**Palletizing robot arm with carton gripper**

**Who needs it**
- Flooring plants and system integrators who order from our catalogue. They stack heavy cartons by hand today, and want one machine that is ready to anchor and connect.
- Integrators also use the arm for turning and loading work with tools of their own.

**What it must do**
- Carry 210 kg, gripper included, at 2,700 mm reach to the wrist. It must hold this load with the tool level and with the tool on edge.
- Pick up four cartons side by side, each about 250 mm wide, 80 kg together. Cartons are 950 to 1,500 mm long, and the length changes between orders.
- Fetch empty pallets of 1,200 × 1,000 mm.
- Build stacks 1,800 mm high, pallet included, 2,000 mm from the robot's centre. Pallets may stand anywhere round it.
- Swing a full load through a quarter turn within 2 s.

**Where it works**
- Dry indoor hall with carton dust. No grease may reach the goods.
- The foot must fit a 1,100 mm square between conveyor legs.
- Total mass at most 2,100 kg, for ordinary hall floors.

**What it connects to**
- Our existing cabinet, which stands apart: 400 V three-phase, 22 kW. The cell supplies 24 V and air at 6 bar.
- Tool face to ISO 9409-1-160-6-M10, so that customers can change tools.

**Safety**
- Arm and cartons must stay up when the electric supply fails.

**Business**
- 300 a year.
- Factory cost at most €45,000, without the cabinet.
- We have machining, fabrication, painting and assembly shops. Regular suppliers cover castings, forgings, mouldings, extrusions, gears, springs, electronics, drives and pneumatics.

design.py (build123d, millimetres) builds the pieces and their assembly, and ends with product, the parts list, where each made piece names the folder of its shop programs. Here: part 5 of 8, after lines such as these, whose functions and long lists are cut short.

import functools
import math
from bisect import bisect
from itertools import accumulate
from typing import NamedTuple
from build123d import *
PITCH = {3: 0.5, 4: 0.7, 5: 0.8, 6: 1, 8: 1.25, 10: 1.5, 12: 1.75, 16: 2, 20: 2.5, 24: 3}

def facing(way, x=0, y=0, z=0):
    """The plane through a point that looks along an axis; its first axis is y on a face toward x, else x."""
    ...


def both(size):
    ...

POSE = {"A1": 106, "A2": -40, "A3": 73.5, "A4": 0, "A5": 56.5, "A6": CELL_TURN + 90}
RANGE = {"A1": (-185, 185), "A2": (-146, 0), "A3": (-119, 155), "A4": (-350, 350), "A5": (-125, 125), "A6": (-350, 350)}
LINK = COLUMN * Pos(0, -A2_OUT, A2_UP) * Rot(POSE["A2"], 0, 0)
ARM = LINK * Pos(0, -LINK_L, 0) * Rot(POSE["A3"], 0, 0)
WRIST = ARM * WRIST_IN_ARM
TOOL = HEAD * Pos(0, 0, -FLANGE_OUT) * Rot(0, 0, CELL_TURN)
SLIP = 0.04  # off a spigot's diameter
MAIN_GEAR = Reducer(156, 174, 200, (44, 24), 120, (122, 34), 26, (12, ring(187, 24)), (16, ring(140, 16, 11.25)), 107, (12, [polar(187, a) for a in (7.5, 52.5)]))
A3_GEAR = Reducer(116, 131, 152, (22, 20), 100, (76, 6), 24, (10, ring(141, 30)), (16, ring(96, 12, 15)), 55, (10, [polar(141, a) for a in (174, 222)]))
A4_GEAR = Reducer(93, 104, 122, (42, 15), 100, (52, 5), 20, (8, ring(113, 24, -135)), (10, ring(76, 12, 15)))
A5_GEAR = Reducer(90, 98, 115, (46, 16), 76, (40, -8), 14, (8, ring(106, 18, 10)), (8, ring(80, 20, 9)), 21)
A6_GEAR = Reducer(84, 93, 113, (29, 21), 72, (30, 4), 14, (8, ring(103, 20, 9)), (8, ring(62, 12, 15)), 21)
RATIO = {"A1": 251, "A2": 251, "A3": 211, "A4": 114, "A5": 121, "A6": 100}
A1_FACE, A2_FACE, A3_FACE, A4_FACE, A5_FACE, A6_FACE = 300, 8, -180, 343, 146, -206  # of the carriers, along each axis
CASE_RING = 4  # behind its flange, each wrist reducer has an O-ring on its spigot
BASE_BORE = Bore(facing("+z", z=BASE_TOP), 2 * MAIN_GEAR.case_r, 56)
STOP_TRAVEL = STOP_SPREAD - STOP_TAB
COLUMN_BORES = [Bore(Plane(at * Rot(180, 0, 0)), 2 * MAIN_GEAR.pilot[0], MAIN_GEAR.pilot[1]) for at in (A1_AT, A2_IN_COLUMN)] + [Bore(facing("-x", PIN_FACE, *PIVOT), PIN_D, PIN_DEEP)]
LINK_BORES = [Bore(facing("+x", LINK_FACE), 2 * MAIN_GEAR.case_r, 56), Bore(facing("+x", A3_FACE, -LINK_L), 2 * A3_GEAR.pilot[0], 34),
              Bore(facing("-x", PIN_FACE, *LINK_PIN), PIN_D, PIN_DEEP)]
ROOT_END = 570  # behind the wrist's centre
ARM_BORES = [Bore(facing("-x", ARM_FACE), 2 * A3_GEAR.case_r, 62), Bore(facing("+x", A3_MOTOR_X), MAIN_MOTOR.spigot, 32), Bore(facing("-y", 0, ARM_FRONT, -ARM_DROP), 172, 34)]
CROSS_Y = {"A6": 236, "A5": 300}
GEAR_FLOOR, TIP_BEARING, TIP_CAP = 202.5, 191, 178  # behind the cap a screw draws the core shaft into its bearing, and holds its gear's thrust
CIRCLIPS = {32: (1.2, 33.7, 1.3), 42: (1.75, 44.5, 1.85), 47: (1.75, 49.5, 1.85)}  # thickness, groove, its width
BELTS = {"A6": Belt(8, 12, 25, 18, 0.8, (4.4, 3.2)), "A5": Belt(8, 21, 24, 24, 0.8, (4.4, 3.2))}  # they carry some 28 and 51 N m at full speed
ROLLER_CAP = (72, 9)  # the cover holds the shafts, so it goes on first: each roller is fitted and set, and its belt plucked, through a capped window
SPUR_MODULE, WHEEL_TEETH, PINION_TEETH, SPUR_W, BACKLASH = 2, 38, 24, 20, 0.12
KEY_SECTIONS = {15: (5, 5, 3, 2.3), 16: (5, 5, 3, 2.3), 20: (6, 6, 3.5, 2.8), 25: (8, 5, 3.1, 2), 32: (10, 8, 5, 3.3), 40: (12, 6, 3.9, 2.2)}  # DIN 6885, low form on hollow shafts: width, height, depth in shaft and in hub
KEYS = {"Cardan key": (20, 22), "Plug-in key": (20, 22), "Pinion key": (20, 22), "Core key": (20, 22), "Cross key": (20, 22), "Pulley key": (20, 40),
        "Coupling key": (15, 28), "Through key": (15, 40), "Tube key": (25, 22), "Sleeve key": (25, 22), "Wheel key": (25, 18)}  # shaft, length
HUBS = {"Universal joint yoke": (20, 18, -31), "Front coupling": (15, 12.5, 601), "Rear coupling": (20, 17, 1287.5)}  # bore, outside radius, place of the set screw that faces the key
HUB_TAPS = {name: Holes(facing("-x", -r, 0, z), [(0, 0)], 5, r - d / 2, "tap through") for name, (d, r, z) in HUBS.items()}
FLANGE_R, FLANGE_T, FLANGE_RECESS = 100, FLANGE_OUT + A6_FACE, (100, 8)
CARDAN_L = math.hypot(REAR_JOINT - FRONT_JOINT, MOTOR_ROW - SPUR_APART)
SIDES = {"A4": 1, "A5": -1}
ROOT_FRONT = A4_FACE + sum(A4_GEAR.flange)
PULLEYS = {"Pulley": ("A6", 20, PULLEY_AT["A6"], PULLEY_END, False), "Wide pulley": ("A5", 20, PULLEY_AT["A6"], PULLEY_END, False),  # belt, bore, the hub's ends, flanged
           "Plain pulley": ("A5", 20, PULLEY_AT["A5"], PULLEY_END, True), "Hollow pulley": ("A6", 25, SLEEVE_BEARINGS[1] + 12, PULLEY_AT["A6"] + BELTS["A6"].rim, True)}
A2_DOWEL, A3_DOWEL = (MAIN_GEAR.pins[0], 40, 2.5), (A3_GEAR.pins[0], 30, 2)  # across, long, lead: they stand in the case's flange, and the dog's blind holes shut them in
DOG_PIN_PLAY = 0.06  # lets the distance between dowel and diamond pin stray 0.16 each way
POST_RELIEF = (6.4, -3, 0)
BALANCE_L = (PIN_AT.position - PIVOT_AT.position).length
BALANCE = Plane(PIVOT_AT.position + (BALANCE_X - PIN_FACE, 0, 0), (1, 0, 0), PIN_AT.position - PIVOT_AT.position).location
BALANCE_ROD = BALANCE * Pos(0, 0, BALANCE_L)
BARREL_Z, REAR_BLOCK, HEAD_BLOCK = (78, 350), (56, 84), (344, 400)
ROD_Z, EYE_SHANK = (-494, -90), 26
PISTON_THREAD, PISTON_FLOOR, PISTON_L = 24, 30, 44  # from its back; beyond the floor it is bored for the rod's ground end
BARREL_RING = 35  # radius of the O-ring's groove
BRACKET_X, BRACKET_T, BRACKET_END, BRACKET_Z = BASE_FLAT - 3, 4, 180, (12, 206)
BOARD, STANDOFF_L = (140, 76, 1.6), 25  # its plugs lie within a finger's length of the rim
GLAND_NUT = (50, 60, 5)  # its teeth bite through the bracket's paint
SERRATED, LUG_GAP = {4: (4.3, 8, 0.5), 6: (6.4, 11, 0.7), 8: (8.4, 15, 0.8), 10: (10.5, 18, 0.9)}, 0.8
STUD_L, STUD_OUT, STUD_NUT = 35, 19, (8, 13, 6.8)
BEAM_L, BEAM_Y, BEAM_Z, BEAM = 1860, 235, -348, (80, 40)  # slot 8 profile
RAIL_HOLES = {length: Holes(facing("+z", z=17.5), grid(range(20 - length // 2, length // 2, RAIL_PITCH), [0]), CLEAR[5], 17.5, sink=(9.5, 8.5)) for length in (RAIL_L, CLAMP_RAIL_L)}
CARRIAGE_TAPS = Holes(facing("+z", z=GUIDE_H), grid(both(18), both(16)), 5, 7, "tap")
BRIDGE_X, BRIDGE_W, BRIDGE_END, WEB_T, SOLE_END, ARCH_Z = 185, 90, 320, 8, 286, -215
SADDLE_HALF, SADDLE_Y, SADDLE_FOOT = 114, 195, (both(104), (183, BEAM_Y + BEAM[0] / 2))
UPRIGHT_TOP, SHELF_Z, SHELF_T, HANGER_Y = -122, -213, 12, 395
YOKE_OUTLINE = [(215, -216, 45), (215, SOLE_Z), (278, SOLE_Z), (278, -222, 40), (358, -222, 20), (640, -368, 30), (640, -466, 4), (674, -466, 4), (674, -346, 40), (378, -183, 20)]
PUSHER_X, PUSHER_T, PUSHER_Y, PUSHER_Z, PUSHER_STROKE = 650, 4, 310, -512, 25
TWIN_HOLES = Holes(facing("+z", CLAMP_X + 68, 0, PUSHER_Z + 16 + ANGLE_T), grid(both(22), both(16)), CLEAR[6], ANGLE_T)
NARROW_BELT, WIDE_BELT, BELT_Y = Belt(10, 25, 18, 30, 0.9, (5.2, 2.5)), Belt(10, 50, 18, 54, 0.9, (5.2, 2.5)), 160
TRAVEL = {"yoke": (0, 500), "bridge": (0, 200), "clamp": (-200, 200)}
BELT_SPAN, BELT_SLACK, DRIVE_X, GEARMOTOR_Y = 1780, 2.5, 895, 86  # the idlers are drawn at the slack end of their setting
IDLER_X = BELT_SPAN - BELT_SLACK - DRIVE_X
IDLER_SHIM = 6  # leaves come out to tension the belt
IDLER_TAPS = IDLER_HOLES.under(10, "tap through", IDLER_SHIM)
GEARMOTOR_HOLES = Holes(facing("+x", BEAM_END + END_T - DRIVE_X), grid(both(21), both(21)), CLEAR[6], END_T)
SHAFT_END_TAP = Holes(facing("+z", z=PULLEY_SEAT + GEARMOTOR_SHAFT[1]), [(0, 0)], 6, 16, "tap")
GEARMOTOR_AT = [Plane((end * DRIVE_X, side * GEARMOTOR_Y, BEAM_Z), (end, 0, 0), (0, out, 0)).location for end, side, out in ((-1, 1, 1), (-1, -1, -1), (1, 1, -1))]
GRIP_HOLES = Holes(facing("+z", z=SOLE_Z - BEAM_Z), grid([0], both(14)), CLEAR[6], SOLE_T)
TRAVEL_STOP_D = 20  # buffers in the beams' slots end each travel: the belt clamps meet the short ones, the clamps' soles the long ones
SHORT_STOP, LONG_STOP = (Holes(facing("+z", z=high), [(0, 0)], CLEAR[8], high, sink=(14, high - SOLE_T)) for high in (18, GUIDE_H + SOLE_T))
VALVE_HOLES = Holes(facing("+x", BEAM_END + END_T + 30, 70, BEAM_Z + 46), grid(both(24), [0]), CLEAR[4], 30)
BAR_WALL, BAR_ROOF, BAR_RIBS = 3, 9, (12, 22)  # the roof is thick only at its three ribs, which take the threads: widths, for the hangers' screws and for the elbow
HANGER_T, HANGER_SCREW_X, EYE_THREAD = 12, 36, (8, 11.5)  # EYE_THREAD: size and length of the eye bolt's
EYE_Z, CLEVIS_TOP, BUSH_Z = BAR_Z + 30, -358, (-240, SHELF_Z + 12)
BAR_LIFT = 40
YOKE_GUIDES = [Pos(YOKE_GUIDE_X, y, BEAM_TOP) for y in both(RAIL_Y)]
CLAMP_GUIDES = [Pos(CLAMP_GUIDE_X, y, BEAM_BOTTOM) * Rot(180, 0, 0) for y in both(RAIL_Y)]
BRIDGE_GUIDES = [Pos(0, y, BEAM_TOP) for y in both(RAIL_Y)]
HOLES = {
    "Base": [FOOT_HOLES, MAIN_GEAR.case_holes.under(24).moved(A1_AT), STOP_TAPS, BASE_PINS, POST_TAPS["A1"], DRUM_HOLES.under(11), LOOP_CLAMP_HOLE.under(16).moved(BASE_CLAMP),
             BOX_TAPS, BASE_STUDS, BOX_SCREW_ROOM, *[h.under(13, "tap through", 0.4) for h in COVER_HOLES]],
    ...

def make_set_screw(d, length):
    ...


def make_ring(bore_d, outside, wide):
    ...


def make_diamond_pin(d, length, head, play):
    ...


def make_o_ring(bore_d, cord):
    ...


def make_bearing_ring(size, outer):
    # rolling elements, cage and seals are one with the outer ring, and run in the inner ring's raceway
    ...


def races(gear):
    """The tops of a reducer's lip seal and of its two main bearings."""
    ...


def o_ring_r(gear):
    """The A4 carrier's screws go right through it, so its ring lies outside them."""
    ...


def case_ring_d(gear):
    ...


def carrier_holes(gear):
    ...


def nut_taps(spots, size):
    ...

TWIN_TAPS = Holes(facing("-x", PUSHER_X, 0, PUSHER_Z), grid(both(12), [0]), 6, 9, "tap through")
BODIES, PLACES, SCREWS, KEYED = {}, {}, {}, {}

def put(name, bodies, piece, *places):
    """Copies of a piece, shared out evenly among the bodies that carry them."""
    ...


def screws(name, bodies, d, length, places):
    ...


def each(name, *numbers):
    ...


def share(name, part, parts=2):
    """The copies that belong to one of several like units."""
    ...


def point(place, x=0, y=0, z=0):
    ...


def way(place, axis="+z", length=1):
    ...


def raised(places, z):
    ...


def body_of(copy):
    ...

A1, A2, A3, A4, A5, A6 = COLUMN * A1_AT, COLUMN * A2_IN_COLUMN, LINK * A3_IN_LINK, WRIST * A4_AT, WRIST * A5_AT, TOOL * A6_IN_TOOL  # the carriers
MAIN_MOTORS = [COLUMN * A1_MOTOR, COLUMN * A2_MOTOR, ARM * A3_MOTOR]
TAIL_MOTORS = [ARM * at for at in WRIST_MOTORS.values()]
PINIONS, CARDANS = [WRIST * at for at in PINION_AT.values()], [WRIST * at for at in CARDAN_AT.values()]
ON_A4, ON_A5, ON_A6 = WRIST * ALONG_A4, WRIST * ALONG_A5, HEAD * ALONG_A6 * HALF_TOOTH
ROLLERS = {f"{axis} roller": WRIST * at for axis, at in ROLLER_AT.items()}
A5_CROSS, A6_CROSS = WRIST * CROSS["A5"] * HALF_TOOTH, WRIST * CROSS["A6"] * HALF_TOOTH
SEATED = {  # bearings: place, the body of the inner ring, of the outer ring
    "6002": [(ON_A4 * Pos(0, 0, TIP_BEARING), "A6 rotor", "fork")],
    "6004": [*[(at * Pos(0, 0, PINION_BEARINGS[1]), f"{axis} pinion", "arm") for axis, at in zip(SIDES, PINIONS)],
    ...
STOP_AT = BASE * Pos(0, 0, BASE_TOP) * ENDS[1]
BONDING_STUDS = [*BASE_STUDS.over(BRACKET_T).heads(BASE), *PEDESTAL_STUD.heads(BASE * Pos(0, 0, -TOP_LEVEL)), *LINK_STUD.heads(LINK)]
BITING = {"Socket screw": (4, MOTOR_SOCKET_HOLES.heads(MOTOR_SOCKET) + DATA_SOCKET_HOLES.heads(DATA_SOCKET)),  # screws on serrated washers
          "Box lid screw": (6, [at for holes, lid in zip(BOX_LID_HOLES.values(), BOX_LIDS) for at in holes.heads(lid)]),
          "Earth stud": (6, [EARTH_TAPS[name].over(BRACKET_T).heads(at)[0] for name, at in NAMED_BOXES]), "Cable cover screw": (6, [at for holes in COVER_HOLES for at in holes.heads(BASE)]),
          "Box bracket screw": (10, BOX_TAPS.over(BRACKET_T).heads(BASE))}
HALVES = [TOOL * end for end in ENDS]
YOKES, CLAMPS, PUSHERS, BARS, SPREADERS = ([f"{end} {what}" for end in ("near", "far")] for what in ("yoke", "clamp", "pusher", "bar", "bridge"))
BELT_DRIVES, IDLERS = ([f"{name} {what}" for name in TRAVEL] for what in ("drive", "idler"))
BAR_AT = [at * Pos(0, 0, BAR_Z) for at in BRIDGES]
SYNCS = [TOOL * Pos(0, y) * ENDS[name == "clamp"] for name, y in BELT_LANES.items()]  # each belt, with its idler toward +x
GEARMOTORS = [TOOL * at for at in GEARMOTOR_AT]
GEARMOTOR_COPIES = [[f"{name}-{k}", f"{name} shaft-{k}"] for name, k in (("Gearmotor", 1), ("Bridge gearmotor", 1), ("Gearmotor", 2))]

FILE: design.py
LEAD_GLANDS = [TOOL * facing("+x" if at.position.X < 0 else "-x", math.copysign(SADDLE_HALF, at.position.X), at.position.Y, BEAM_Z).location for at in GEARMOTOR_AT]
VALVES = [at * VALVE_HOLES.face.location for at in HALVES]
YOKE_SLOPE = math.degrees(math.atan2(YOKE_OUTLINE[-1][1] - YOKE_OUTLINE[-2][1], YOKE_OUTLINE[-2][0] - YOKE_OUTLINE[-1][0]))
RAIL_NUTS, SLOT_NUT = {length: nut_taps(holes.spots, 5) for length, holes in RAIL_HOLES.items()}, nut_taps([(0, 0)], 8)


def rings(name, size, outer):
    return put(name, [seat[1 + outer] for seat in SEATED[size]], make_bearing_ring(size, outer), *[seat[0] for seat in SEATED[size]])


def dog_pin(name, body, gear, dowel, dog, case):
    """Its lands lie along the dog's finger, across the line to the round dowel."""
    d, length, _ = dowel
    return put(name, body, make_diamond_pin(d, length, length - gear.flange[1], DOG_PIN_PLAY), case * Pos(*gear.pins[1][1], length - sum(gear.flange)) * Rot(0, 0, dog[2]) * Rot(180, 0, 0))


def serrated(name):
    d, places = BITING[name.removesuffix(" washer")]
    return put(name, "base", make_ring(*SERRATED[d]), *places)


def biting_screws(name, length):
    d, places = BITING[name]
    return screws(name, "base", d, length, raised(places, SERRATED[d][2]))


def screwed_hubs():
    """The two yokes on the pinions have no set screw: they slide."""
    return [copy for name in HUBS for copy in each(name)][2:]


def set_screws(name):
    hubs = screwed_hubs()
    taps = [HUB_TAPS[copy.rpartition("-")[0]] for copy in hubs]
    return put(name, [body_of(copy) for copy in hubs], make_set_screw(5, 5), *[PLACES[copy] * tap.face.offset(5 - tap.depth).location for copy, tap in zip(hubs, taps)])


def main_bearings(name, bodies, gear, *places):
    return put(name, bodies, make_ring(2 * gear.carrier_r - 8, 2 * gear.carrier_r + 6 - SLIP, 14), *[at * Pos(0, 0, top - 14) for at in places for top in races(gear)[1:]])


def lip_seal(name, bodies, gear, *places):
    return put(name, bodies, make_ring(2 * gear.carrier_r - 9.2, 2 * gear.carrier_r + 1, 7), *[at * Pos(0, 0, races(gear)[0] - 7) for at in places])


def face_seal(name, bodies, gear, *places):
    return put(name, bodies, make_o_ring(2 * o_ring_r(gear) - 3, 3), *[at * Pos(0, 0, -1.2) for at in places])


def case_seal(name, body, gear, place):
    return put(name, body, make_o_ring(case_ring_d(gear), 3), place * Pos(0, 0, -sum(gear.flange) - CASE_RING))


# ---- What each piece is

ORANGE, BLACK, GREY = "#e0742c paint", "#222326 paint", "#8d9296 paint"
IRON, CAST_ALLOY, ALLOY, STEEL, SHAFT_STEEL, GEAR_STEEL = "ductile iron", "aluminium A356", "aluminium 6061-T6", "mild steel S235", "alloy steel 42CrMo4", "case-hardening steel 16MnCr5"
MADE = [
    (IRON, ORANGE, ["Base", "Column"]),
    (CAST_ALLOY, BLACK, ["Motor box"]),
    (CAST_ALLOY, GREY, ["Resolver box"]),
    (CAST_ALLOY, ORANGE, ["Link arm", "Arm", "Wrist root", "Fork", "Head"]),
    (ALLOY, ORANGE, ["Cable dish", "Hub lid", "Elbow lid", "Motor plate", "Belt cover", "Cheek cap"]),
    (ALLOY, BLACK, ["Spacer disc", "Spacer tube", "Spacer foot"]),
    (ALLOY, "aluminium", ["Sight cover"]),
    (ALLOY, "#2f4f8f anodised aluminium", ["Bar cap"]),
    ("aluminium 6063-T6", "anodised aluminium", ["Beam", "Vacuum bar"]),
    (STEEL, GREY, ["Floor plate", "Pedestal tube", "Gusset", "Top plate"]),
    ("steel DC01", "#34353a paint", ["Cable drum", "Cable spool"]),
    (STEEL, "#34353a paint", ["Front cable cover", "Rear cable cover", "Seam strap"]),
    (STEEL, BLACK, ["Motor box lid", "Elbow bracket", "Wrist bracket", "Crush tube"]),
    ("aluminium 5052-H32", BLACK, ["Deck", "Saddle cheek", "Saddle web", "Saddle foot", "Bridge web", "Bridge post", "Bridge sole", "Upright", "Shelf", "End plate", "End tab", "Yoke sole", "Yoke plate", "Yoke post", "Yoke strip", "Hook tip",
                                   "Clamp sole", "Stop lug", "Clamp plate", "Pusher", "Cylinder angle", "Angle rib", "Hanger plate"]),
    (STEEL, GREY, ["Resolver box lid", "Box bracket", "Box roof"]),
    ("structural steel S355", "blackened steel", ["Trailing stop", "Stop pad", "A2 stop dog", "A3 stop dog", "Clamp ring"]),
    ("structural steel S355", BLACK, ["Balance barrel", "Buffer block"]),
    ("steel C45", BLACK, ["Rear eye", "Cylinder head", "Seal gland", "Rod eye"]),
    ("steel C45", "blackened steel", ["Trunnion", "Adapter disc", "Piston", "Pin washer", "Bevel spacer", "Wheel spacer", "Front coupling", "Rear coupling", "Cardan shaft", "Plug-in shaft"]),
    (SHAFT_STEEL, "blackened steel", ["Tool flange", "Pivot pin", "Stop bush", "Notch post", "Short cross shaft", "Long cross shaft", "A6 sleeve", "A5 through shaft", "A5 tube shaft"]),
    (GEAR_STEEL, "blackened steel", ["A6 core shaft"]),
    (SHAFT_STEEL, "chrome", ["Piston rod"]),
    (GEAR_STEEL, "ground steel", ["A4 pinion", "A5 pinion", "A4 wheel", "A5 wheel"]),
    ("spring steel", "zinc steel", ["Hanger spring"]),
    ("foam", "black foam", ["Foam pad", "Motor box gasket", "Resolver box gasket", "Bar gasket"]),
    ("PET", "white plastic", ["Glide liner"]),
    ("rubber NBR", "black rubber", ["Belt cover gasket"]),
    ("FR4", "green", ["Resolver board"]),
]
PAINTED_SCREWS = ["A2 case screw", "A3 case screw", "A4 case screw", "A5 case screw", "A5 carrier screw", "A6 case screw", "Cheek cap screw"]


def folder(name):
    return name.lower().replace(" ", "_").replace("-", "_")


def threads(*patterns):
    return [{"male": False, "d": h.d, "pitch": h.pitch, "from": point(h.face.location, u, v), "to": point(h.face.location, u, v, -h.depth)}
            for h in patterns if "tap" in h.kind for u, v in h.spots]


def thread(d, z0, z1, male=True, pitch=None):
    return {"male": male, "d": d, "pitch": pitch or PITCH[d], "from": [0, 0, z0], "to": [0, 0, z1]}


def bought(what, material, finish, grams, *tapped, **more):
    return {"bought": what, "material": material, "finish": finish, "grams": grams, **({"threads": list(tapped)} if tapped else {}), **more}

def pieces():
    table = {name: {"folder": folder(name), "material": material, "finish": finish, "threads": threads(*HOLES.get(name, []))} for material, finish, names in MADE for name in names}
    table["Piston rod"]["threads"] = [thread(24, ROD_Z[0] - PISTON_FLOOR, ROD_Z[0] - 6), thread(24, ROD_Z[1] + 6, ROD_Z[1] + 32)]
    table["Notch post"]["threads"] = [thread(8, -30, POST_RELIEF[1])]
    for name, (d, length) in SCREWS.items():
        table[name] = {"bought": f"ISO4762 M{d}x{length}", **({"finish": "#c9733c paint"} if name in PAINTED_SCREWS else {})}
    for size, gear, axis, torque, moment, kg in (("Main", MAIN_GEAR, "A1", 7000, 20000, 98), ("A3", A3_GEAR, "A3", 5000, 8000, 44), ("A4", A4_GEAR, "A4", 1600, 4000, 25),
                                                 ("A5", A5_GEAR, "A5", 1400, 3000, 18), ("A6", A6_GEAR, "A6", 900, 2500, 16)):
        unit = f"cycloidal reducer {RATIO[axis]}:1, {torque} N m, sealed, with angular contact main bearings for a moment of {moment} N m"
        table[f"{size} reducer case"] = bought(unit, "steel", ORANGE, 290 * kg)
        table[f"{size} reducer carrier"] = bought(unit, "steel", "blackened steel", 675 * kg, *threads(*carrier_holes(gear)))
        table[f"{size} reducer input gear"] = bought(unit, "steel", "ground steel", 22 * kg)
        table[f"{size} reducer bearing"] = bought(unit, "bearing steel", "ground steel", 6 * kg)
        table[f"{size} reducer seal"] = bought(unit, "rubber FKM", "black rubber", kg)
        table[f"{size} O-ring"] = {"bought": f"ORING {2 * o_ring_r(gear) - 3}x3"}
    for axis, gear in (("A4", A4_GEAR), ("A5", A5_GEAR), ("A6", A6_GEAR)):
        table[f"{axis} case O-ring"] = {"bought": f"ORING {case_ring_d(gear)}x3"}
    for name, sizes, grams in (("Cross shaft seal", "25 x 42 x 7", 9), ("Pinion seal", "25 x 35 x 7", 6), ("Tube seal", "25 x 47 x 7", 13), ("Sleeve seal", "30 x 47 x 7", 16), ("Head seal", "90 x 115 x 9", 50)):
        table[name] = bought(f"rotary shaft seal {sizes}, type A, nbr", "rubber NBR", "black rubber", grams)
    for size, unit, grams in (("Main", "AC servo motor 400 V 5.5 kW, 28 N m at standstill (17 A), 75 N m peak (46 A), 4000 rpm at most, with 42 N m brake 24 V and resolver", (13200, 6500, 4050, 250)),
                              ("Wrist", "AC servo motor 400 V 2 kW, 9.5 N m at standstill (6 A), 30 N m peak (19 A), 4000 rpm at most, with 12 N m brake 24 V and resolver", (5450, 2500, 1800, 250))):
        for part, finish, mass in zip(("stator", "rotor", "brake", "resolver"), (BLACK, "ground steel", BLACK, "#55575c paint"), grams):
            table[f"{size} motor {part}"] = bought(unit, "steel", finish, mass)
    for race, grams in (("inner ring", 210), ("outer ring", 450)):
        table.update({f"Bearing {size} {race}": {"bought": f"BEARING {size}"} for size in ("6002", "6004", "6005", "6205")})
        table[f"Head bearing {race}"] = bought("ball bearing 61818-2RS, 90 x 115 x 13", "bearing steel", "ground steel", 140)
        table[f"Pivot bearing {race}"] = bought("double-row cylindrical roller bearing SL04 5009, 45 x 75 x 40, sealed", "bearing steel", "ground steel", grams)
    for name, d in (("Bevel gear", 20), ("Hollow bevel gear", 25)):
        table[name] = bought(f"mitre bevel gear module 2.5, 24 teeth, case-hardened 60 HRC, bore {d} with keyway", GEAR_STEEL, "ground steel", 300 - 3 * d)
    for (name, (axis, d, _, _, flanged)), grams in zip(PULLEYS.items(), (450, 540, 450, 330)):
        table[name] = bought(f"timing pulley 8M, {BELTS[axis].teeth} teeth, {BELTS[axis].width} mm belt, bore {d} with keyway{', flanged' * flanged}", "steel", "blackened steel", grams)
    for axis, belt in BELTS.items():
        length = 2 * CROSS_Y[axis] + belt.teeth * belt.pitch
        table[f"{axis} belt"] = bought(f"timing belt 8M, high-torque polyurethane with carbon cords (8MGT), {belt.width} wide, endless, {length} long", "TPU", "black rubber", length * belt.width // 210, flexible=True)
    for name, belt in zip(TRAVEL, (NARROW_BELT, NARROW_BELT, WIDE_BELT)):
        table[f"{name.capitalize()} belt"] = bought(f"timing belt AT10, {belt.width} wide, steel cords, endless, {2 * BELT_SPAN + belt.teeth * belt.pitch} long", "TPU", "#b4b2ac plastic", 23 * belt.width, flexible=True)
    for name, d in (("Tip circlip", 32), ("Cross circlip", 42), ("Pinion circlip", 42), ("Hollow shaft circlip", 47)):
        table[name] = bought(f"bore circlip DIN 472 {d} x {CIRCLIPS[d][0]}", "spring steel", "blackened steel", d // 9, flexible=True)
    for name, (d, length) in KEYS.items():
        wide, high = KEY_SECTIONS[d][:2]
        table[name] = bought(f"parallel key DIN6885 A {wide} x {high} x {length}, steel C45", "steel C45", "steel", round(wide * high * length / 135, 1))
    needle_bearing = "drawn cup needle bearing HK1512, 15 x 21 x 12"
    joint = "universal joint DIN 808, needle bearings, bore 20 with keyway"
    guide, clamp_guide = (f"profile rail and carriage 20, standard, {length} long, 17.8 kN" for length in RAIL_HOLES)
    connector = "modular heavy-duty connector size 24 B: panel socket and hood with locking levers, EMC housing, 40 contacts, 500 V, 40 A on the power contacts"
    twin, valve = "twin-rod air cylinder 25 x 25, magnetic piston, 589 N at 6 bar", "compact 5/2 air valve with 24 V 2 W coil, push-in ports and silencers"
    gearmotor, slow_gearmotor = ("brushless servo gearmotor 24 V 100 W (5.5 A) with CAN drive, absolute encoder and 1.3 N m brake, right-angle planetary gearbox "
                                 f"{output}, output bearings for 3 kN" for output in ("40:1, 11.5 N m at 75 rpm, 23 N m peak", "80:1, 23 N m at 37.5 rpm, 46 N m peak"))
    idler, wide_idler = (f"timing belt idler pulley AT10, 18 teeth, for a {belt.width} mm belt, on ball bearings in its fork" for belt in (NARROW_BELT, WIDE_BELT))
    roller, wide_roller = (f"eccentric belt tension roller 50 x {wide}, on a sealed ball bearing" for wide in (16, 23))
    return {
        **table,
        "Foot bolt": bought("socket head cap screw M24 x 70, ISO 4762, 10.9", "steel", "zinc steel", 350, thread(24, 0, -70)),
        "Base dowel": {"bought": "ISO2338 16x40"}, "Deck dowel": {"bought": "ISO2338 10x24"}, "Deck washer": bought("large washer ISO 7093 M12, 13 x 37 x 3", "steel", "zinc steel", 22),
        "Spacer disc washer": {"bought": "ISO7089 M10"}, "Spacer foot washer": {"bought": "ISO7089 M12"}, "Twin cylinder washer": {"bought": "ISO7089 M6"},
        "Diamond pin": bought("diamond locating pin, hardened, head 15.9, shank 16 m6, 40 long", "steel", "ground steel", 50),
        "A2 dog dowel": bought("hardened dowel pin 12 m6 x 40, steel, ISO 8734", "steel", "ground steel", 35), "A3 dog dowel": bought("hardened dowel pin 10 m6 x 30, steel, ISO 8734", "steel", "ground steel", 18),
        **{f"{axis} dog diamond pin": bought(f"diamond locating pin, hardened, head {d - DOG_PIN_PLAY:g}, shank {d} m6, {length} long", "steel", "ground steel", grams)
           for axis, (d, length, _), grams in (("A2", A2_DOWEL, 30), ("A3", A3_DOWEL, 16))},
        "Cover dowel": bought("grooved pin ISO 8745 5 x 16, grooved for half its length", "steel", "steel", 2.5), "Flange dowel": {"bought": "ISO2338 10x36"},
        "Tie rod": bought("threaded rod DIN 976 M12 x 370, 8.8", "steel", "zinc steel", 267, thread(12, 0, -370)), "Tie nut": {"bought": "ISO4032 M12"}, "Deck nut": {"bought": "ISO7040 M12"},
        "Fork plug, thread lock": {"bought": "ISO4026 M12x12"}, "Rod nut": {"bought": "ISO4032 M16x1.5"}, "Rod lock nut": {"bought": "ISO4035 M16x1.5"},
        "Hanger nut": {"bought": "ISO7040 M20"}, "Clevis nut": {"bought": "ISO7040 M12"},
        "Oil plug": bought("magnetic screw plug M10 x 1 with moulded seal", "steel", ORANGE, 14, thread(10, 0, -8, pitch=1)),
        "Hose fitting": bought("push-in fitting M10 x 1 for 8 hose, with sealing ring", "brass", "nickel", 18, thread(10, 0, -7, pitch=1)),
        "Gear room plug": bought("taper screw plug DIN 906 M12 x 1.5, hexagon socket 6", "steel", ORANGE, 7, thread(12, 0, -10, pitch=1.5)),
        "Filling valve": bought("filling coupling M12 x 1.5 with check valve and cap, 400 bar", "steel", "zinc steel", 70, thread(12, 0, -12, pitch=1.5)),
        "Bursting disc": bought("bursting disc plug M12 x 1.5, relieves at 300 bar", "stainless steel", "stainless steel", 45, thread(12, 0, -12, pitch=1.5)),
        "Zeroing gauge": bought("mastering gauge cartridge M8 with sealed probe and cap", "steel", ORANGE, 55, thread(8, 0, -10)),
        **{f"{axis} stop buffer": bought(f"stop buffer segment R{radius}, polyurethane between a steel core and steel strike plates", "steel", "black rubber", grams)
           for axis, radius, grams in (("A2", 225, 2400), ("A3", 186, 1000))},
        "Board standoff": bought(f"hexagon standoff M3 x {STANDOFF_L}, male-female", "brass", "brass", 5.4, thread(3, 0, -6), thread(3, STANDOFF_L, STANDOFF_L - 7, False)),
        "Motor socket": bought(connector, "aluminium", GREY, 320), "Motor plug": bought(connector, "aluminium", "#55564f paint", 520),
        "Blanking plug": bought("blanking plug M16 x 1.5 with moulded seal", "PA6", "black plastic", 3, thread(16, 0, -7, pitch=1.5)),
        "Data socket": bought("M23 flange socket, 12 contacts", "brass", "nickel", 70),
        "Service gland": bought("split cable gland for a 40 hole, snap-in", "TPE", "black plastic", 30),
        **{f"{box} gland": bought(f"split EMC cable gland M50 x 1.5, with a conductive insert that contacts the screens of six cables {sizes}", "aluminium", "nickel", grams, thread(50, BRACKET_T, -GLAND_NUT[2] - 2, pitch=1.5))
           for box, sizes, grams in (("Motor box", "10 to 13", 110), ("Resolver box", "5 to 6", 150))},
        "Gland nut": bought("EMC lock nut M50 x 1.5 with cutting teeth", "brass", "nickel", 48, thread(50, 0, GLAND_NUT[2], False, 1.5)),
        "Cover grommet": bought("rubber grommet for a 50 mm hole, 50 x 44, 3 mm panel", "rubber", "black rubber", 12),
        "Earth nut": {"bought": "ISO4032 M6"}, "Bonding stud": {"bought": f"ISO4026 M8x{STUD_L}"}, "Bonding nut": {"bought": "ISO4032 M8"},
        **{f"{name} washer": bought(f"serrated lock washer DIN 6798 A, M{d}", "spring steel", "zinc steel", round(d ** 3 / 800, 1)) for name, (d, _) in {**BITING, "Bonding stud": (8, BONDING_STUDS)}.items()},
        "Hub gland": bought("split conduit gland NW 34 for a 64 hole, snap-in", "TPE", "black plastic", 55),
        "Conduit clamp": bought("hinged conduit clamp NW 34", "PA6", "black plastic", 60),
        "Loop clamp": bought("rubber-lined cable clamp DIN 3016-1, 44 x 20", "steel", "zinc steel", 48),
        "Conduit and hose clamp": bought("hinged conduit clamp NW 37 with hose clip", "PA6", "black plastic", 66),
        "Tool conduit clamp": bought("hinged conduit clamp NW 34 with hose clip", "PA6", "black plastic", 66),
        "Conduit guide": bought("hinged sliding guide, rounded eyes 76 and 44, one over the other", "PA6-GF30", "black plastic", 45),
        "Tail guide": bought("hinged sliding guide, rounded eyes 76 and 44, side by side", "PA6-GF30", "black plastic", 45),
        "Tie mount": bought("cable tie mount for profile slot 8, snap-in", "PA6", "black plastic", 3),
        "Accumulator sealing ring": bought("flat sealing ring DIN 7603 20 x 26 x 1.5, copper, for M20", "copper", "copper", 2.8),
        "Port sealing ring": bought("flat sealing ring DIN 7603 12 x 16 x 1.5, copper, for M12", "copper", "copper", 1.1),
        "Barrel O-ring": {"bought": f"ORING {2 * BARREL_RING - 3}x3"}, "Piston O-ring": {"bought": "ORING 31x3"},
        "Back-up ring": bought("back-up ring 31.2 x 36 x 1.4, PTFE, scarf-cut", "PTFE", "white plastic", 0.8, flexible=True),
        "Piston guide strip": bought("guide strip 4 x 1.55, PTFE with bronze, cut to 191", "PTFE", "#6b4a2c plastic", 3.6, flexible=True),
        "Rod guide strip": bought("guide strip 4 x 1.55, PTFE with bronze, cut to 116", "PTFE", "#6b4a2c plastic", 2.2, flexible=True),
        "Wheel circlip": bought("shaft circlip DIN 471 40 x 1.75, groove 37.5 x 1.85", "spring steel", "blackened steel", 6, flexible=True),
        "Pinion shaft circlip": bought("shaft circlip DIN 471 20 x 1.2, groove 19 x 1.3", "spring steel", "blackened steel", 1.3),
        "Snap ring": bought("snap ring WRE 75 for the bearing's outer ring", "spring steel", "blackened steel", 8, flexible=True),
        "Rod seal": bought("hydraulic rod seal 36 x 46 x 7, polyurethane u-cup, 400 bar", "TPU", "blue", 4.3),
        "Piston seal": bought("piston seal 63 x 54.6 x 6.4, 400 bar", "rubber NBR", "black rubber", 6),
        "Rod bellows": bought("dust bellows for a 36 rod, on a steel flange", "steel", "black rubber", 260),
        "Accumulator": bought("diaphragm accumulator 0.75 l, 330 bar, nitrogen, port M20 x 1.5", "steel", BLACK, 3600, thread(20, 0, -16, pitch=1.5)),
        "Pressure gauge": bought("pressure gauge 50, 0 to 400 bar, M12 x 1.5", "stainless steel", "stainless steel", 140, thread(12, 0, -12, pitch=1.5)),
        "Universal joint yoke": bought(joint, "steel", "ground steel", 210, *threads(HUB_TAPS["Universal joint yoke"])), "Universal joint cross": bought(joint, "steel", "ground steel", 40),
        "Tension roller hub": bought(roller, "steel", "zinc steel", 130), "Tension roller": bought(roller, "steel", "ground steel", 130),
        "Wide tension roller hub": bought(wide_roller, "steel", "zinc steel", 190), "Wide tension roller": bought(wide_roller, "steel", "ground steel", 150),
        "Bonded seal": bought("bonded seal M10, 10.7 x 16 x 1.5, nitrile, 400 bar", "steel", "zinc steel", 1.1),
        "Roller cap": bought(f"sealing end cap {ROLLER_CAP[0]} x {ROLLER_CAP[1]}, rubber-covered steel", "rubber NBR", "black rubber", 45),
        "Hollow shaft seal": bought("rotary shaft seal G 15 x 21 x 3, single lip, nbr", "rubber NBR", "black rubber", 1.2),
        "Needle bearing cup": bought(needle_bearing, "case-hardened sheet steel", "bright steel", 6.05),
        "Needle bearing needles": bought(needle_bearing, "bearing steel 100Cr6 needles in a steel cage", "bright steel", 4.95),
        "Hand hole cap": bought("sealing end cap 100 x 10, rubber-covered steel", "rubber NBR", "black rubber", 85),
        "Tip cap": bought("sealing end cap 26 x 4, rubber-covered steel", "rubber NBR", "black rubber", 4),
        "Tip washer": bought("large washer ISO 7093 M6, 6.4 x 18 x 1.6", "steel", "zinc steel", 2.8),
        "Hub set screw, thread lock": {"bought": "ISO4026 M5x5"},
        "Guide rail": bought(guide, "bearing steel", "blackened steel", 1810),
        "Guide carriage": bought(guide, "bearing steel", "#2c4a3c paint", 300, *threads(CARRIAGE_TAPS)),
        "Clamp guide rail": bought(clamp_guide, "bearing steel", "blackened steel", 1150),
        "Clamp guide carriage": bought(clamp_guide, "bearing steel", "#2c4a3c paint", 300, *threads(CARRIAGE_TAPS)),
        "Slot nut": bought("T-slot nut for profile, slot 8, M8, steel", "mild steel", "zinc steel", 14, *threads(SLOT_NUT)),
        **{name: bought(f"T-slot nut strip for profile, slot 8, {len(taps.spots)} x M5, {length - 20} long", "aluminium", "aluminium", grams, *threads(taps))
           for name, (length, taps), grams in zip(("Slot nut strip", "Short slot nut strip"), RAIL_NUTS.items(), (165, 103))},
        "Gearmotor": bought(gearmotor, "aluminium", "anodised aluminium", 1900, *threads(GEARMOTOR_HOLES.under(15))), "Gearmotor shaft": bought(gearmotor, "steel", "ground steel", 500, *threads(SHAFT_END_TAP)),
        "Bridge gearmotor": bought(slow_gearmotor, "aluminium", "anodised aluminium", 1900, *threads(GEARMOTOR_HOLES.under(15))),
        "Bridge gearmotor shaft": bought(slow_gearmotor, "steel", "ground steel", 500, *threads(SHAFT_END_TAP)),
        **{name: bought(f"timing pulley AT10, 18 teeth, {belt.width} mm belt, bore 16 with keyway, flanged", "aluminium", "aluminium", grams)
           for name, belt, grams in (("Drive pulley", NARROW_BELT, 165), ("Wide drive pulley", WIDE_BELT, 260))},
        "Pulley washer": bought("shaft end washer 6.4 x 25 x 3", "steel", "zinc steel", 11),
        **{name: bought(f"stop buffer {TRAVEL_STOP_D} x {hole.depth}, polyurethane on a steel sleeve, for M8", "steel", "black rubber", grams)
           for name, hole, grams in (("Travel stop", SHORT_STOP, 14), ("Long travel stop", LONG_STOP, 28))},
        "Lead gland": bought("split cable gland for a 22 hole, snap-in", "TPE", "black plastic", 22),
        "Twin cylinder body": bought(twin, "aluminium", "anodised aluminium", 620, *threads(TWIN_HOLES.under(9))),
        "Twin cylinder rods": bought(twin, "steel", "chrome", 260, *threads(TWIN_TAPS)),
        "Idler fork": bought(idler, "aluminium", BLACK, 140, *threads(IDLER_TAPS)), "Idler pulley": bought(idler, "aluminium", "aluminium", 190),
        "Wide idler fork": bought(wide_idler, "aluminium", BLACK, 190, *threads(IDLER_TAPS)), "Wide idler pulley": bought(wide_idler, "aluminium", "aluminium", 320),
        "Idler shim": bought(f"laminated shim washer 6.4 x 14 x {IDLER_SHIM}, leaves of 0.1", "stainless steel", "stainless steel", 5),
        **{name: bought(f"toothed belt clamp AT10 for a {belt.width} mm belt, two-part, {high} high", "aluminium", "aluminium", grams, *threads(GRIP_HOLES.under(11)))
           for name, belt, high, grams in (("Upper belt clamp", NARROW_BELT, 60, 260), ("Lower belt clamp", NARROW_BELT, 85, 310), ("Wide lower belt clamp", WIDE_BELT, 60, 285), ("Wide upper belt clamp", WIDE_BELT, 85, 335))},
        "Valve terminal": bought("pneumatic valve terminal: a 3 bar regulator, and two multi-stage ejectors (-75 kPa, 6 l/s free, 1.3 l/s at -35 kPa) that stay on without power, with 24 V 1 W valves, "
                                 "blow-off, filters, vacuum switches, two 24 V 0.5 A outputs on M8, and fieldbus node with three fused 24 V 8 A drops", "aluminium", "#3a4660 paint", 1400),
        "Pusher valve": bought(valve, "aluminium", "#7d8086 paint", 190), "Valve coil": bought(valve, "PA6", "black plastic", 50),
        "Vacuum elbow": bought("push-in elbow M16 x 1.5 for 12 hose, with sealing ring", "brass", "black plastic", 45, thread(16, 0, -BAR_ROOF, pitch=1.5)),
        "Eye bolt": bought(f"eye bolt M{EYE_THREAD[0]} with collar, eye 12", "steel", "blackened steel", 63, thread(EYE_THREAD[0], 0, -EYE_THREAD[1])),
        "Hanger rod": bought("level compensator rod 20 with clevis, end M20", "steel", "chrome", 850, thread(20, BUSH_Z[1], BUSH_Z[1] + 28)),
        "Hanger bush": bought("level compensator guide bush 20, M30 x 1.5", "bronze", "nickel", 190, thread(30, SHELF_Z - SHELF_T, BUSH_Z[1], pitch=1.5)),
        "Bush nut": bought("thin nut M30 x 1.5", "steel", "zinc steel", 90, thread(30, 0, 10, False, 1.5)),
    }


def tolerances():
    """The reducers' pilots and the seats of the pivot pins are H7; the belt cover, which carries a bearing, is reamed with the fork, and the deck with the spacer's foot."""
    seats = {"Base": [BASE_BORE], "Column": COLUMN_BORES, "Link arm": LINK_BORES, "Arm": ARM_BORES[:1]}
    table = {name: {"features": [{"at": point(seat.face.location, seat.d / 2, 0, -5), "size": "H7"} for seat in bores]} for name, bores in seats.items()}
    for name, size, play in (("Tool flange", "H7", 0), ("Adapter disc", "h6", SLIP)):  # the register of ISO 9409-1
        table[name] = {"features": [{"at": [(FLANGE_RECESS[0] - play) / 2, 0, 3], "size": size}]}
    return {**table, "together": [["Fork", "Belt cover"], ["Spacer foot", "Deck"]]}


# ---- How it moves

SPUR_RATIO = WHEEL_TEETH / PINION_TEETH
BELT_FEED = NARROW_BELT.teeth * NARROW_BELT.pitch / 360  # mm a degree
DRIVES = {"A1": (5900, 14000, 86), "A2": (5900, 15000, 84), "A3": (5000, 12000, 84), "A4": (1400, 3900, 100), "A5": (1400, 3400, 110), "A6": (760, 2100, 184)}  # rated, peak N m; degrees a second


def hinge(name, on, moves, place, axis="+z", **more):
    return {"name": name, "type": "hinge", "on": on, "moves": moves, "at": point(place), "axis": way(place, axis), **more}


def slide(name, on, place, axis, travel, **more):
    return {**hinge(name, on, name, place, axis), "type": "slide", "range": list(travel), **more}

def joints():
    axes = [("A1", "base", "column", A1, "+z"), ("A2", "column", "link arm", LINK, "+x"), ("A3", "link arm", "arm", ARM, "+x"),
            ("A4", "arm", "fork", A4, "-z"), ("A5", "fork", "head", WRIST, "+x"), ("A6", "head", "gripper", TOOL, "+z")]
    shafts = [("A1 rotor", "column", MAIN_MOTORS[0]), ("A2 rotor", "column", MAIN_MOTORS[1]), ("A3 rotor", "arm", MAIN_MOTORS[2]), ("A4 input", "arm", ON_A4 * Pos(0, 0, ROOT_FRONT)),
              ("A5 input", "fork", ON_A5), ("A5 cross shaft", "fork", A5_CROSS), ("A5 tube", "fork", ON_A4 * Pos(0, 0, A4_FACE)),
              ("A6 input", "head", ON_A6), ("A6 sleeve", "head", ON_A5), ("A6 cross shaft", "fork", A6_CROSS), ("A6 rotor", "fork", ON_A4 * Pos(0, 0, GEAR_FLOOR)),
              *[(name, "fork", at) for name, at in ROLLERS.items()]]
    table = [hinge(*axis, range=[limit - POSE[axis[0]] for limit in RANGE[axis[0]]]) for axis in axes] + [hinge(name, on, name, at) for name, on, at in shafts]
    for joint in table[3:6]:
        joint["after"] = {"A1": 0, "A2": 0, "A3": 0}  # nothing has to move first: the main axes are held by their drives while the wrist turns
    table[2]["after"] = {"A1": 0, "A2": 0, "A3": 0, "A4": 0, "A5": -110, "A6": 0}  # the wrist tips the gripper up before the elbow folds, or the gripper meets the column
    for axis, gear, cardan, motor in zip(SIDES, PINIONS, CARDANS, TAIL_MOTORS):
        chain = ["arm", *[f"{axis} {part}" for part in ("pinion", "front cross", "cardan", "rear cross")]]
        pins = [(gear * Pos(0, 0, ROOT_END), "+z"), (cardan, "+x"), (cardan, "+y"), (cardan * Pos(0, 0, CARDAN_L), "+y")]
        table += [hinge(moves, on, moves, *pin) for on, moves, pin in zip(chain, chain[1:], pins)] + [hinge(f"{axis} rotor", "arm", f"{axis} rotor", motor)]
    table += [hinge("trailing stop", "base", "trailing stop", STOP_AT, range=list(both(STOP_TRAVEL))), hinge("balance cylinder", "column", "balance cylinder", BALANCE, "+x"),
              slide("balance rod", "balance cylinder", BALANCE, "+z", [z + PISTON_FLOOR - ROD_Z[0] - BALANCE_L for z in (BARREL_Z[0], BARREL_Z[1] - PISTON_L)])]
    for k, half in enumerate(HALVES):
        table += [slide(YOKES[k], "gripper", half * YOKE_GUIDES[0], "-x", TRAVEL["yoke"]), slide(CLAMPS[k], "gripper", half * CLAMP_GUIDES[0], "+x", TRAVEL["clamp"]),
                  slide(SPREADERS[k], "gripper", half * Pos(BRIDGE_X, 0) * BRIDGE_GUIDES[0], "+x", TRAVEL["bridge"]),
                  slide(PUSHERS[k], CLAMPS[k], half * Pos(PUSHER_X, 0, PUSHER_Z), "-x", (0, PUSHER_STROKE)), slide(BARS[k], SPREADERS[k], BAR_AT[k], "+z", (0, BAR_LIFT))]
    for drive, motor, idler, belt, axis in zip(BELT_DRIVES, GEARMOTORS, IDLERS, SYNCS, ("-y", "+y", "-y")):
        table += [{**hinge(name, "gripper", name, at), "axis": way(TOOL, axis)} for name, at in ((drive, motor * Pos(0, 0, 20)), (idler, belt * Pos(IDLER_X, 0, BEAM_Z)))]
    return table


def loops():
    rear = [{"between": [f"{axis} rear cross", f"{axis} rotor"], "at": point(at, x, z=CARDAN_L), "axis": way(at, "+x")} for axis, at in zip(SIDES, CARDANS) for x in both(14)]
    return rear + [{"between": ["balance rod", "link arm"], "at": point(BALANCE_ROD), "axis": [1, 0, 0]}]


def couples():
    def couple(follows, drive, *between, **more):
        return {"follows": follows, "drive": drive, "between": list(between), **more}

    def reducer(follows, axis, size, k, sign):
        return couple(follows, axis, f"{size} reducer input gear-{k}", f"{size} reducer {'carrier' if axis in ('A1', 'A4', 'A6') else 'case'}-{k}", ratio=sign * RATIO[axis], unit=True)

    # A4 also turns the trains of A5 and A6, and A5 that of A6, which the controller makes up for; each train follows its own axis alone here
    return [
        reducer("A1 rotor", "A1", "Main", 1, 1), reducer("A2 rotor", "A2", "Main", 2, -1), reducer("A3 rotor", "A3", "A3", 1, -1),
        reducer("A4 input", "A4", "A4", 1, 1), reducer("A5 input", "A5", "A5", 1, 1), reducer("A6 input", "A6", "A6", 1, -1),
        couple("A4 pinion", "A4 input", "A4 pinion-1", "A4 wheel-1", ratio=-SPUR_RATIO),
        couple("A5 cross shaft", "A5 input", "Wide pulley-1", "Plain pulley-1", belt="A5 belt-1"),
        couple("A5 tube", "A5 cross shaft", "Hollow bevel gear-1", "Bevel gear-2", ratio=-1),
        couple("A5 pinion", "A5 tube", "A5 pinion-1", "A5 wheel-1", ratio=-SPUR_RATIO),
        couple("A6 sleeve", "A6 input", "Hollow bevel gear-2", "Bevel gear-3", ratio=-1),
        couple("A6 cross shaft", "A6 sleeve", "Pulley-1", "Hollow pulley-1", belt="A6 belt-1"),
        couple("A6 rotor", "A6 cross shaft", "Bevel gear-4", "Bevel gear-1", ratio=-1),
        # each motor reaches its pinion through a cardan shaft, whose two joints cancel each other's unevenness
        *[couple(f"{axis} rotor", f"{axis} pinion", f"Universal joint yoke-{k + 7}", f"Universal joint cross-{k + 3}", ratio=1) for k, axis in enumerate(SIDES)],
        # each of the gripper's belts runs from its near carrier over its drive pulley and its idler, and has its far carrier on the other strand
        *[couple(*link, ratio=ratio, belt=f"{name.capitalize()} belt-1") for name, pulley, idler, near, far in zip(
            TRAVEL, each("Drive pulley") + each("Wide drive pulley"), each("Idler pulley") + each("Wide idler pulley"),
            each("Upper belt clamp") + each("Wide lower belt clamp"), each("Lower belt clamp") + each("Wide upper belt clamp"))
          for *link, ratio in ((f"{name} drive", f"near {name}", pulley, near, 1 / BELT_FEED), (f"{name} idler", f"{name} drive", idler, pulley, 1), (f"far {name}", f"{name} idler", far, idler, BELT_FEED))],
    ]


def drives():
    motors = [(size, k) for size in ("Main", "Wrist") for k in (1, 2, 3)]
    table = [{"joint": axis, "by": [f"{size} motor stator-{k}", f"{size} motor rotor-{k}"], "rated": rated, "peak": peak, "speed": speed, "brake": True}
             for (axis, (rated, peak, speed)), (size, k) in zip(DRIVES.items(), motors)]
    table[4]["with"] = table[5]["with"] = "A4"
    table += [{"joint": f"near {name}", "by": copies, "rated": pull, "peak": 2 * pull, "speed": speed, "brake": True}
              for name, copies, (pull, speed) in zip(TRAVEL, GEARMOTOR_COPIES, ((400, 225), (800, 112), (400, 225)))]
    return table + [{"joint": joint, "by": [f"Twin cylinder body-{k}", f"Twin cylinder rods-{k}"], "rated": 290, "peak": 450, "speed": 200} for k, joint in zip((1, 3), PUSHERS)]


# ---- How it goes together

def joins():
    def pairs(how, firsts, seconds):
        """Each of firsts with its share of seconds."""
        return [[first, seconds[k * len(seconds) // len(firsts)], how] for k, first in enumerate(firsts)]

    def welded(*names):
        return [join for first, second in zip(names[::2], names[1::2]) for join in pairs("weld", each(first), each(second))]

    cross = [*each("Long cross shaft"), "Short cross shaft-1"]
    hollow, pinions = ["A5 tube shaft-1", "A6 sleeve-1"], ["A4 pinion-1", "A5 pinion-1"]
    pressed = [
        (each("Bearing 6002 inner ring"), ["A6 core shaft-1"]),
        (each("Bearing 6004 inner ring"), [*pinions, *[shaft for shaft in cross for _ in range(2)], "A5 through shaft-1"]), (each("Bearing 6205 inner ring"), pinions),
        (each("Pinion seal") + ["Tube seal-1"], ["Wrist root-1"]), (["Sleeve seal-1", "Head seal-1"], ["Trunnion-1", "Head-1"]), (each("Roller cap"), ["Belt cover-1"]),
        (each("Bearing 6005 inner ring"), ["A6 sleeve-1"] * 2 + ["A5 tube shaft-1"] * 2 + ["Front coupling-1"]),
        (each("Bevel gear"), [*cross, "A6 core shaft-1"]), (each("Hollow bevel gear"), hollow), (each("Hollow shaft seal"), hollow), (each("Cross shaft seal"), ["Fork-1"]),
        ([f"{name}-1" for name in PULLEYS], [*cross[:2], "A5 through shaft-1", "A6 sleeve-1"]),
        (["Head bearing outer ring-1", "Hand hole cap-1"], ["Head-1", "Arm-1"]), (["Bearing 6002 outer ring-1", "Tip cap-1"], ["Fork-1"]),
        (each("Pivot bearing outer ring"), ["Rear eye-1", "Rod eye-1"]), (each("Pivot pin"), ["Column-1", "Link arm-1"]),
        (["A5 wheel-1", "Needle bearing cup-1"], ["A5 tube shaft-1"]),
        (["A2 dog dowel-1", "A2 dog diamond pin-1"], ["Main reducer case-2"]), (["A3 dog dowel-1", "A3 dog diamond pin-1"], ["A3 reducer case-1"]),
        (["Sight cover-1", "Flange dowel-1"], ["Arm-1", "Tool flange-1"]), (each("Cover dowel"), ["Fork-1"]), (["Base dowel-1", "Diamond pin-1"], ["Top plate-1"]), (each("Deck dowel"), ["Spacer foot-1"]),
    ]
    return [
        *[join for firsts, seconds in pressed for join in pairs("press", firsts, seconds)],
        # MIG fillet welds; 5356 wire on the light alloys
        *welded("Pedestal tube", "Floor plate", "Pedestal tube", "Top plate", "Gusset", "Pedestal tube", "Gusset", "Floor plate", "Gusset", "Top plate"),
        *welded("Spacer tube", "Spacer disc", "Spacer tube", "Spacer foot", "Clamp plate", "Clamp sole", "Stop lug", "Clamp sole"),
        *welded("Crush tube", "Buffer block", "Stop pad", "Trailing stop", "End tab", "End plate", "Angle rib", "Cylinder angle", "Box roof", "Box bracket"),
        *welded("Saddle cheek", "Deck", "Saddle web", "Deck", "Saddle foot", "Saddle cheek"), *[[web, cheek, "weld"] for web in each("Saddle web") for cheek in each("Saddle cheek")],
        *welded("Bridge web", "Bridge sole", "Bridge post", "Bridge sole", "Bridge web", "Bridge post", "Shelf", "Upright"),
        *[[upright, web, "weld"] for k in (0, 1) for upright in share("Upright", k) for web in share("Bridge web", k)],
        *welded("Yoke plate", "Yoke sole", "Yoke post", "Yoke sole", "Yoke plate", "Yoke post"),
        *[[part, side, "weld"] for k in (0, 1) for part in share("Yoke strip", k) + share("Hook tip", k) for side in share("Yoke plate", k)],
        *pairs("glue", each("Foam pad") + ["Motor box gasket-1", "Resolver box gasket-1"], [*each("Vacuum bar"), "Motor box lid-1", "Resolver box lid-1"]),  # self-adhesive foam
        *pairs("glue", each("Glide liner"), each("Front cable cover")),
        *pairs("snap", each("Tie mount"), ["Beam-2"]), *pairs("snap", each("Cover grommet"), ["Rear cable cover-1"]), *pairs("snap", each("Snap ring"), each("Pivot bearing outer ring")),
        *pairs("snap", ["Hub gland-1", "Service gland-1"], ["Hub lid-1", "Box bracket-1"]), *pairs("snap", each("Pinion shaft circlip"), pinions), *pairs("snap", each("Lead gland"), each("Saddle web", 2, 2, 1)),
        *pairs("snap", each("Motor plug"), each("Motor socket")),
        *pairs("snap", each("Cross circlip") + each("Pinion circlip") + each("Hollow shaft circlip") + ["Tip circlip-1", "Wheel circlip-1"],
               ["Fork-1", "Fork-1", "Head-1", "Wrist root-1", "Wrist root-1", "A4 reducer carrier-1", "Trunnion-1", "Fork-1", "A4 reducer input gear-1"]),
    ]
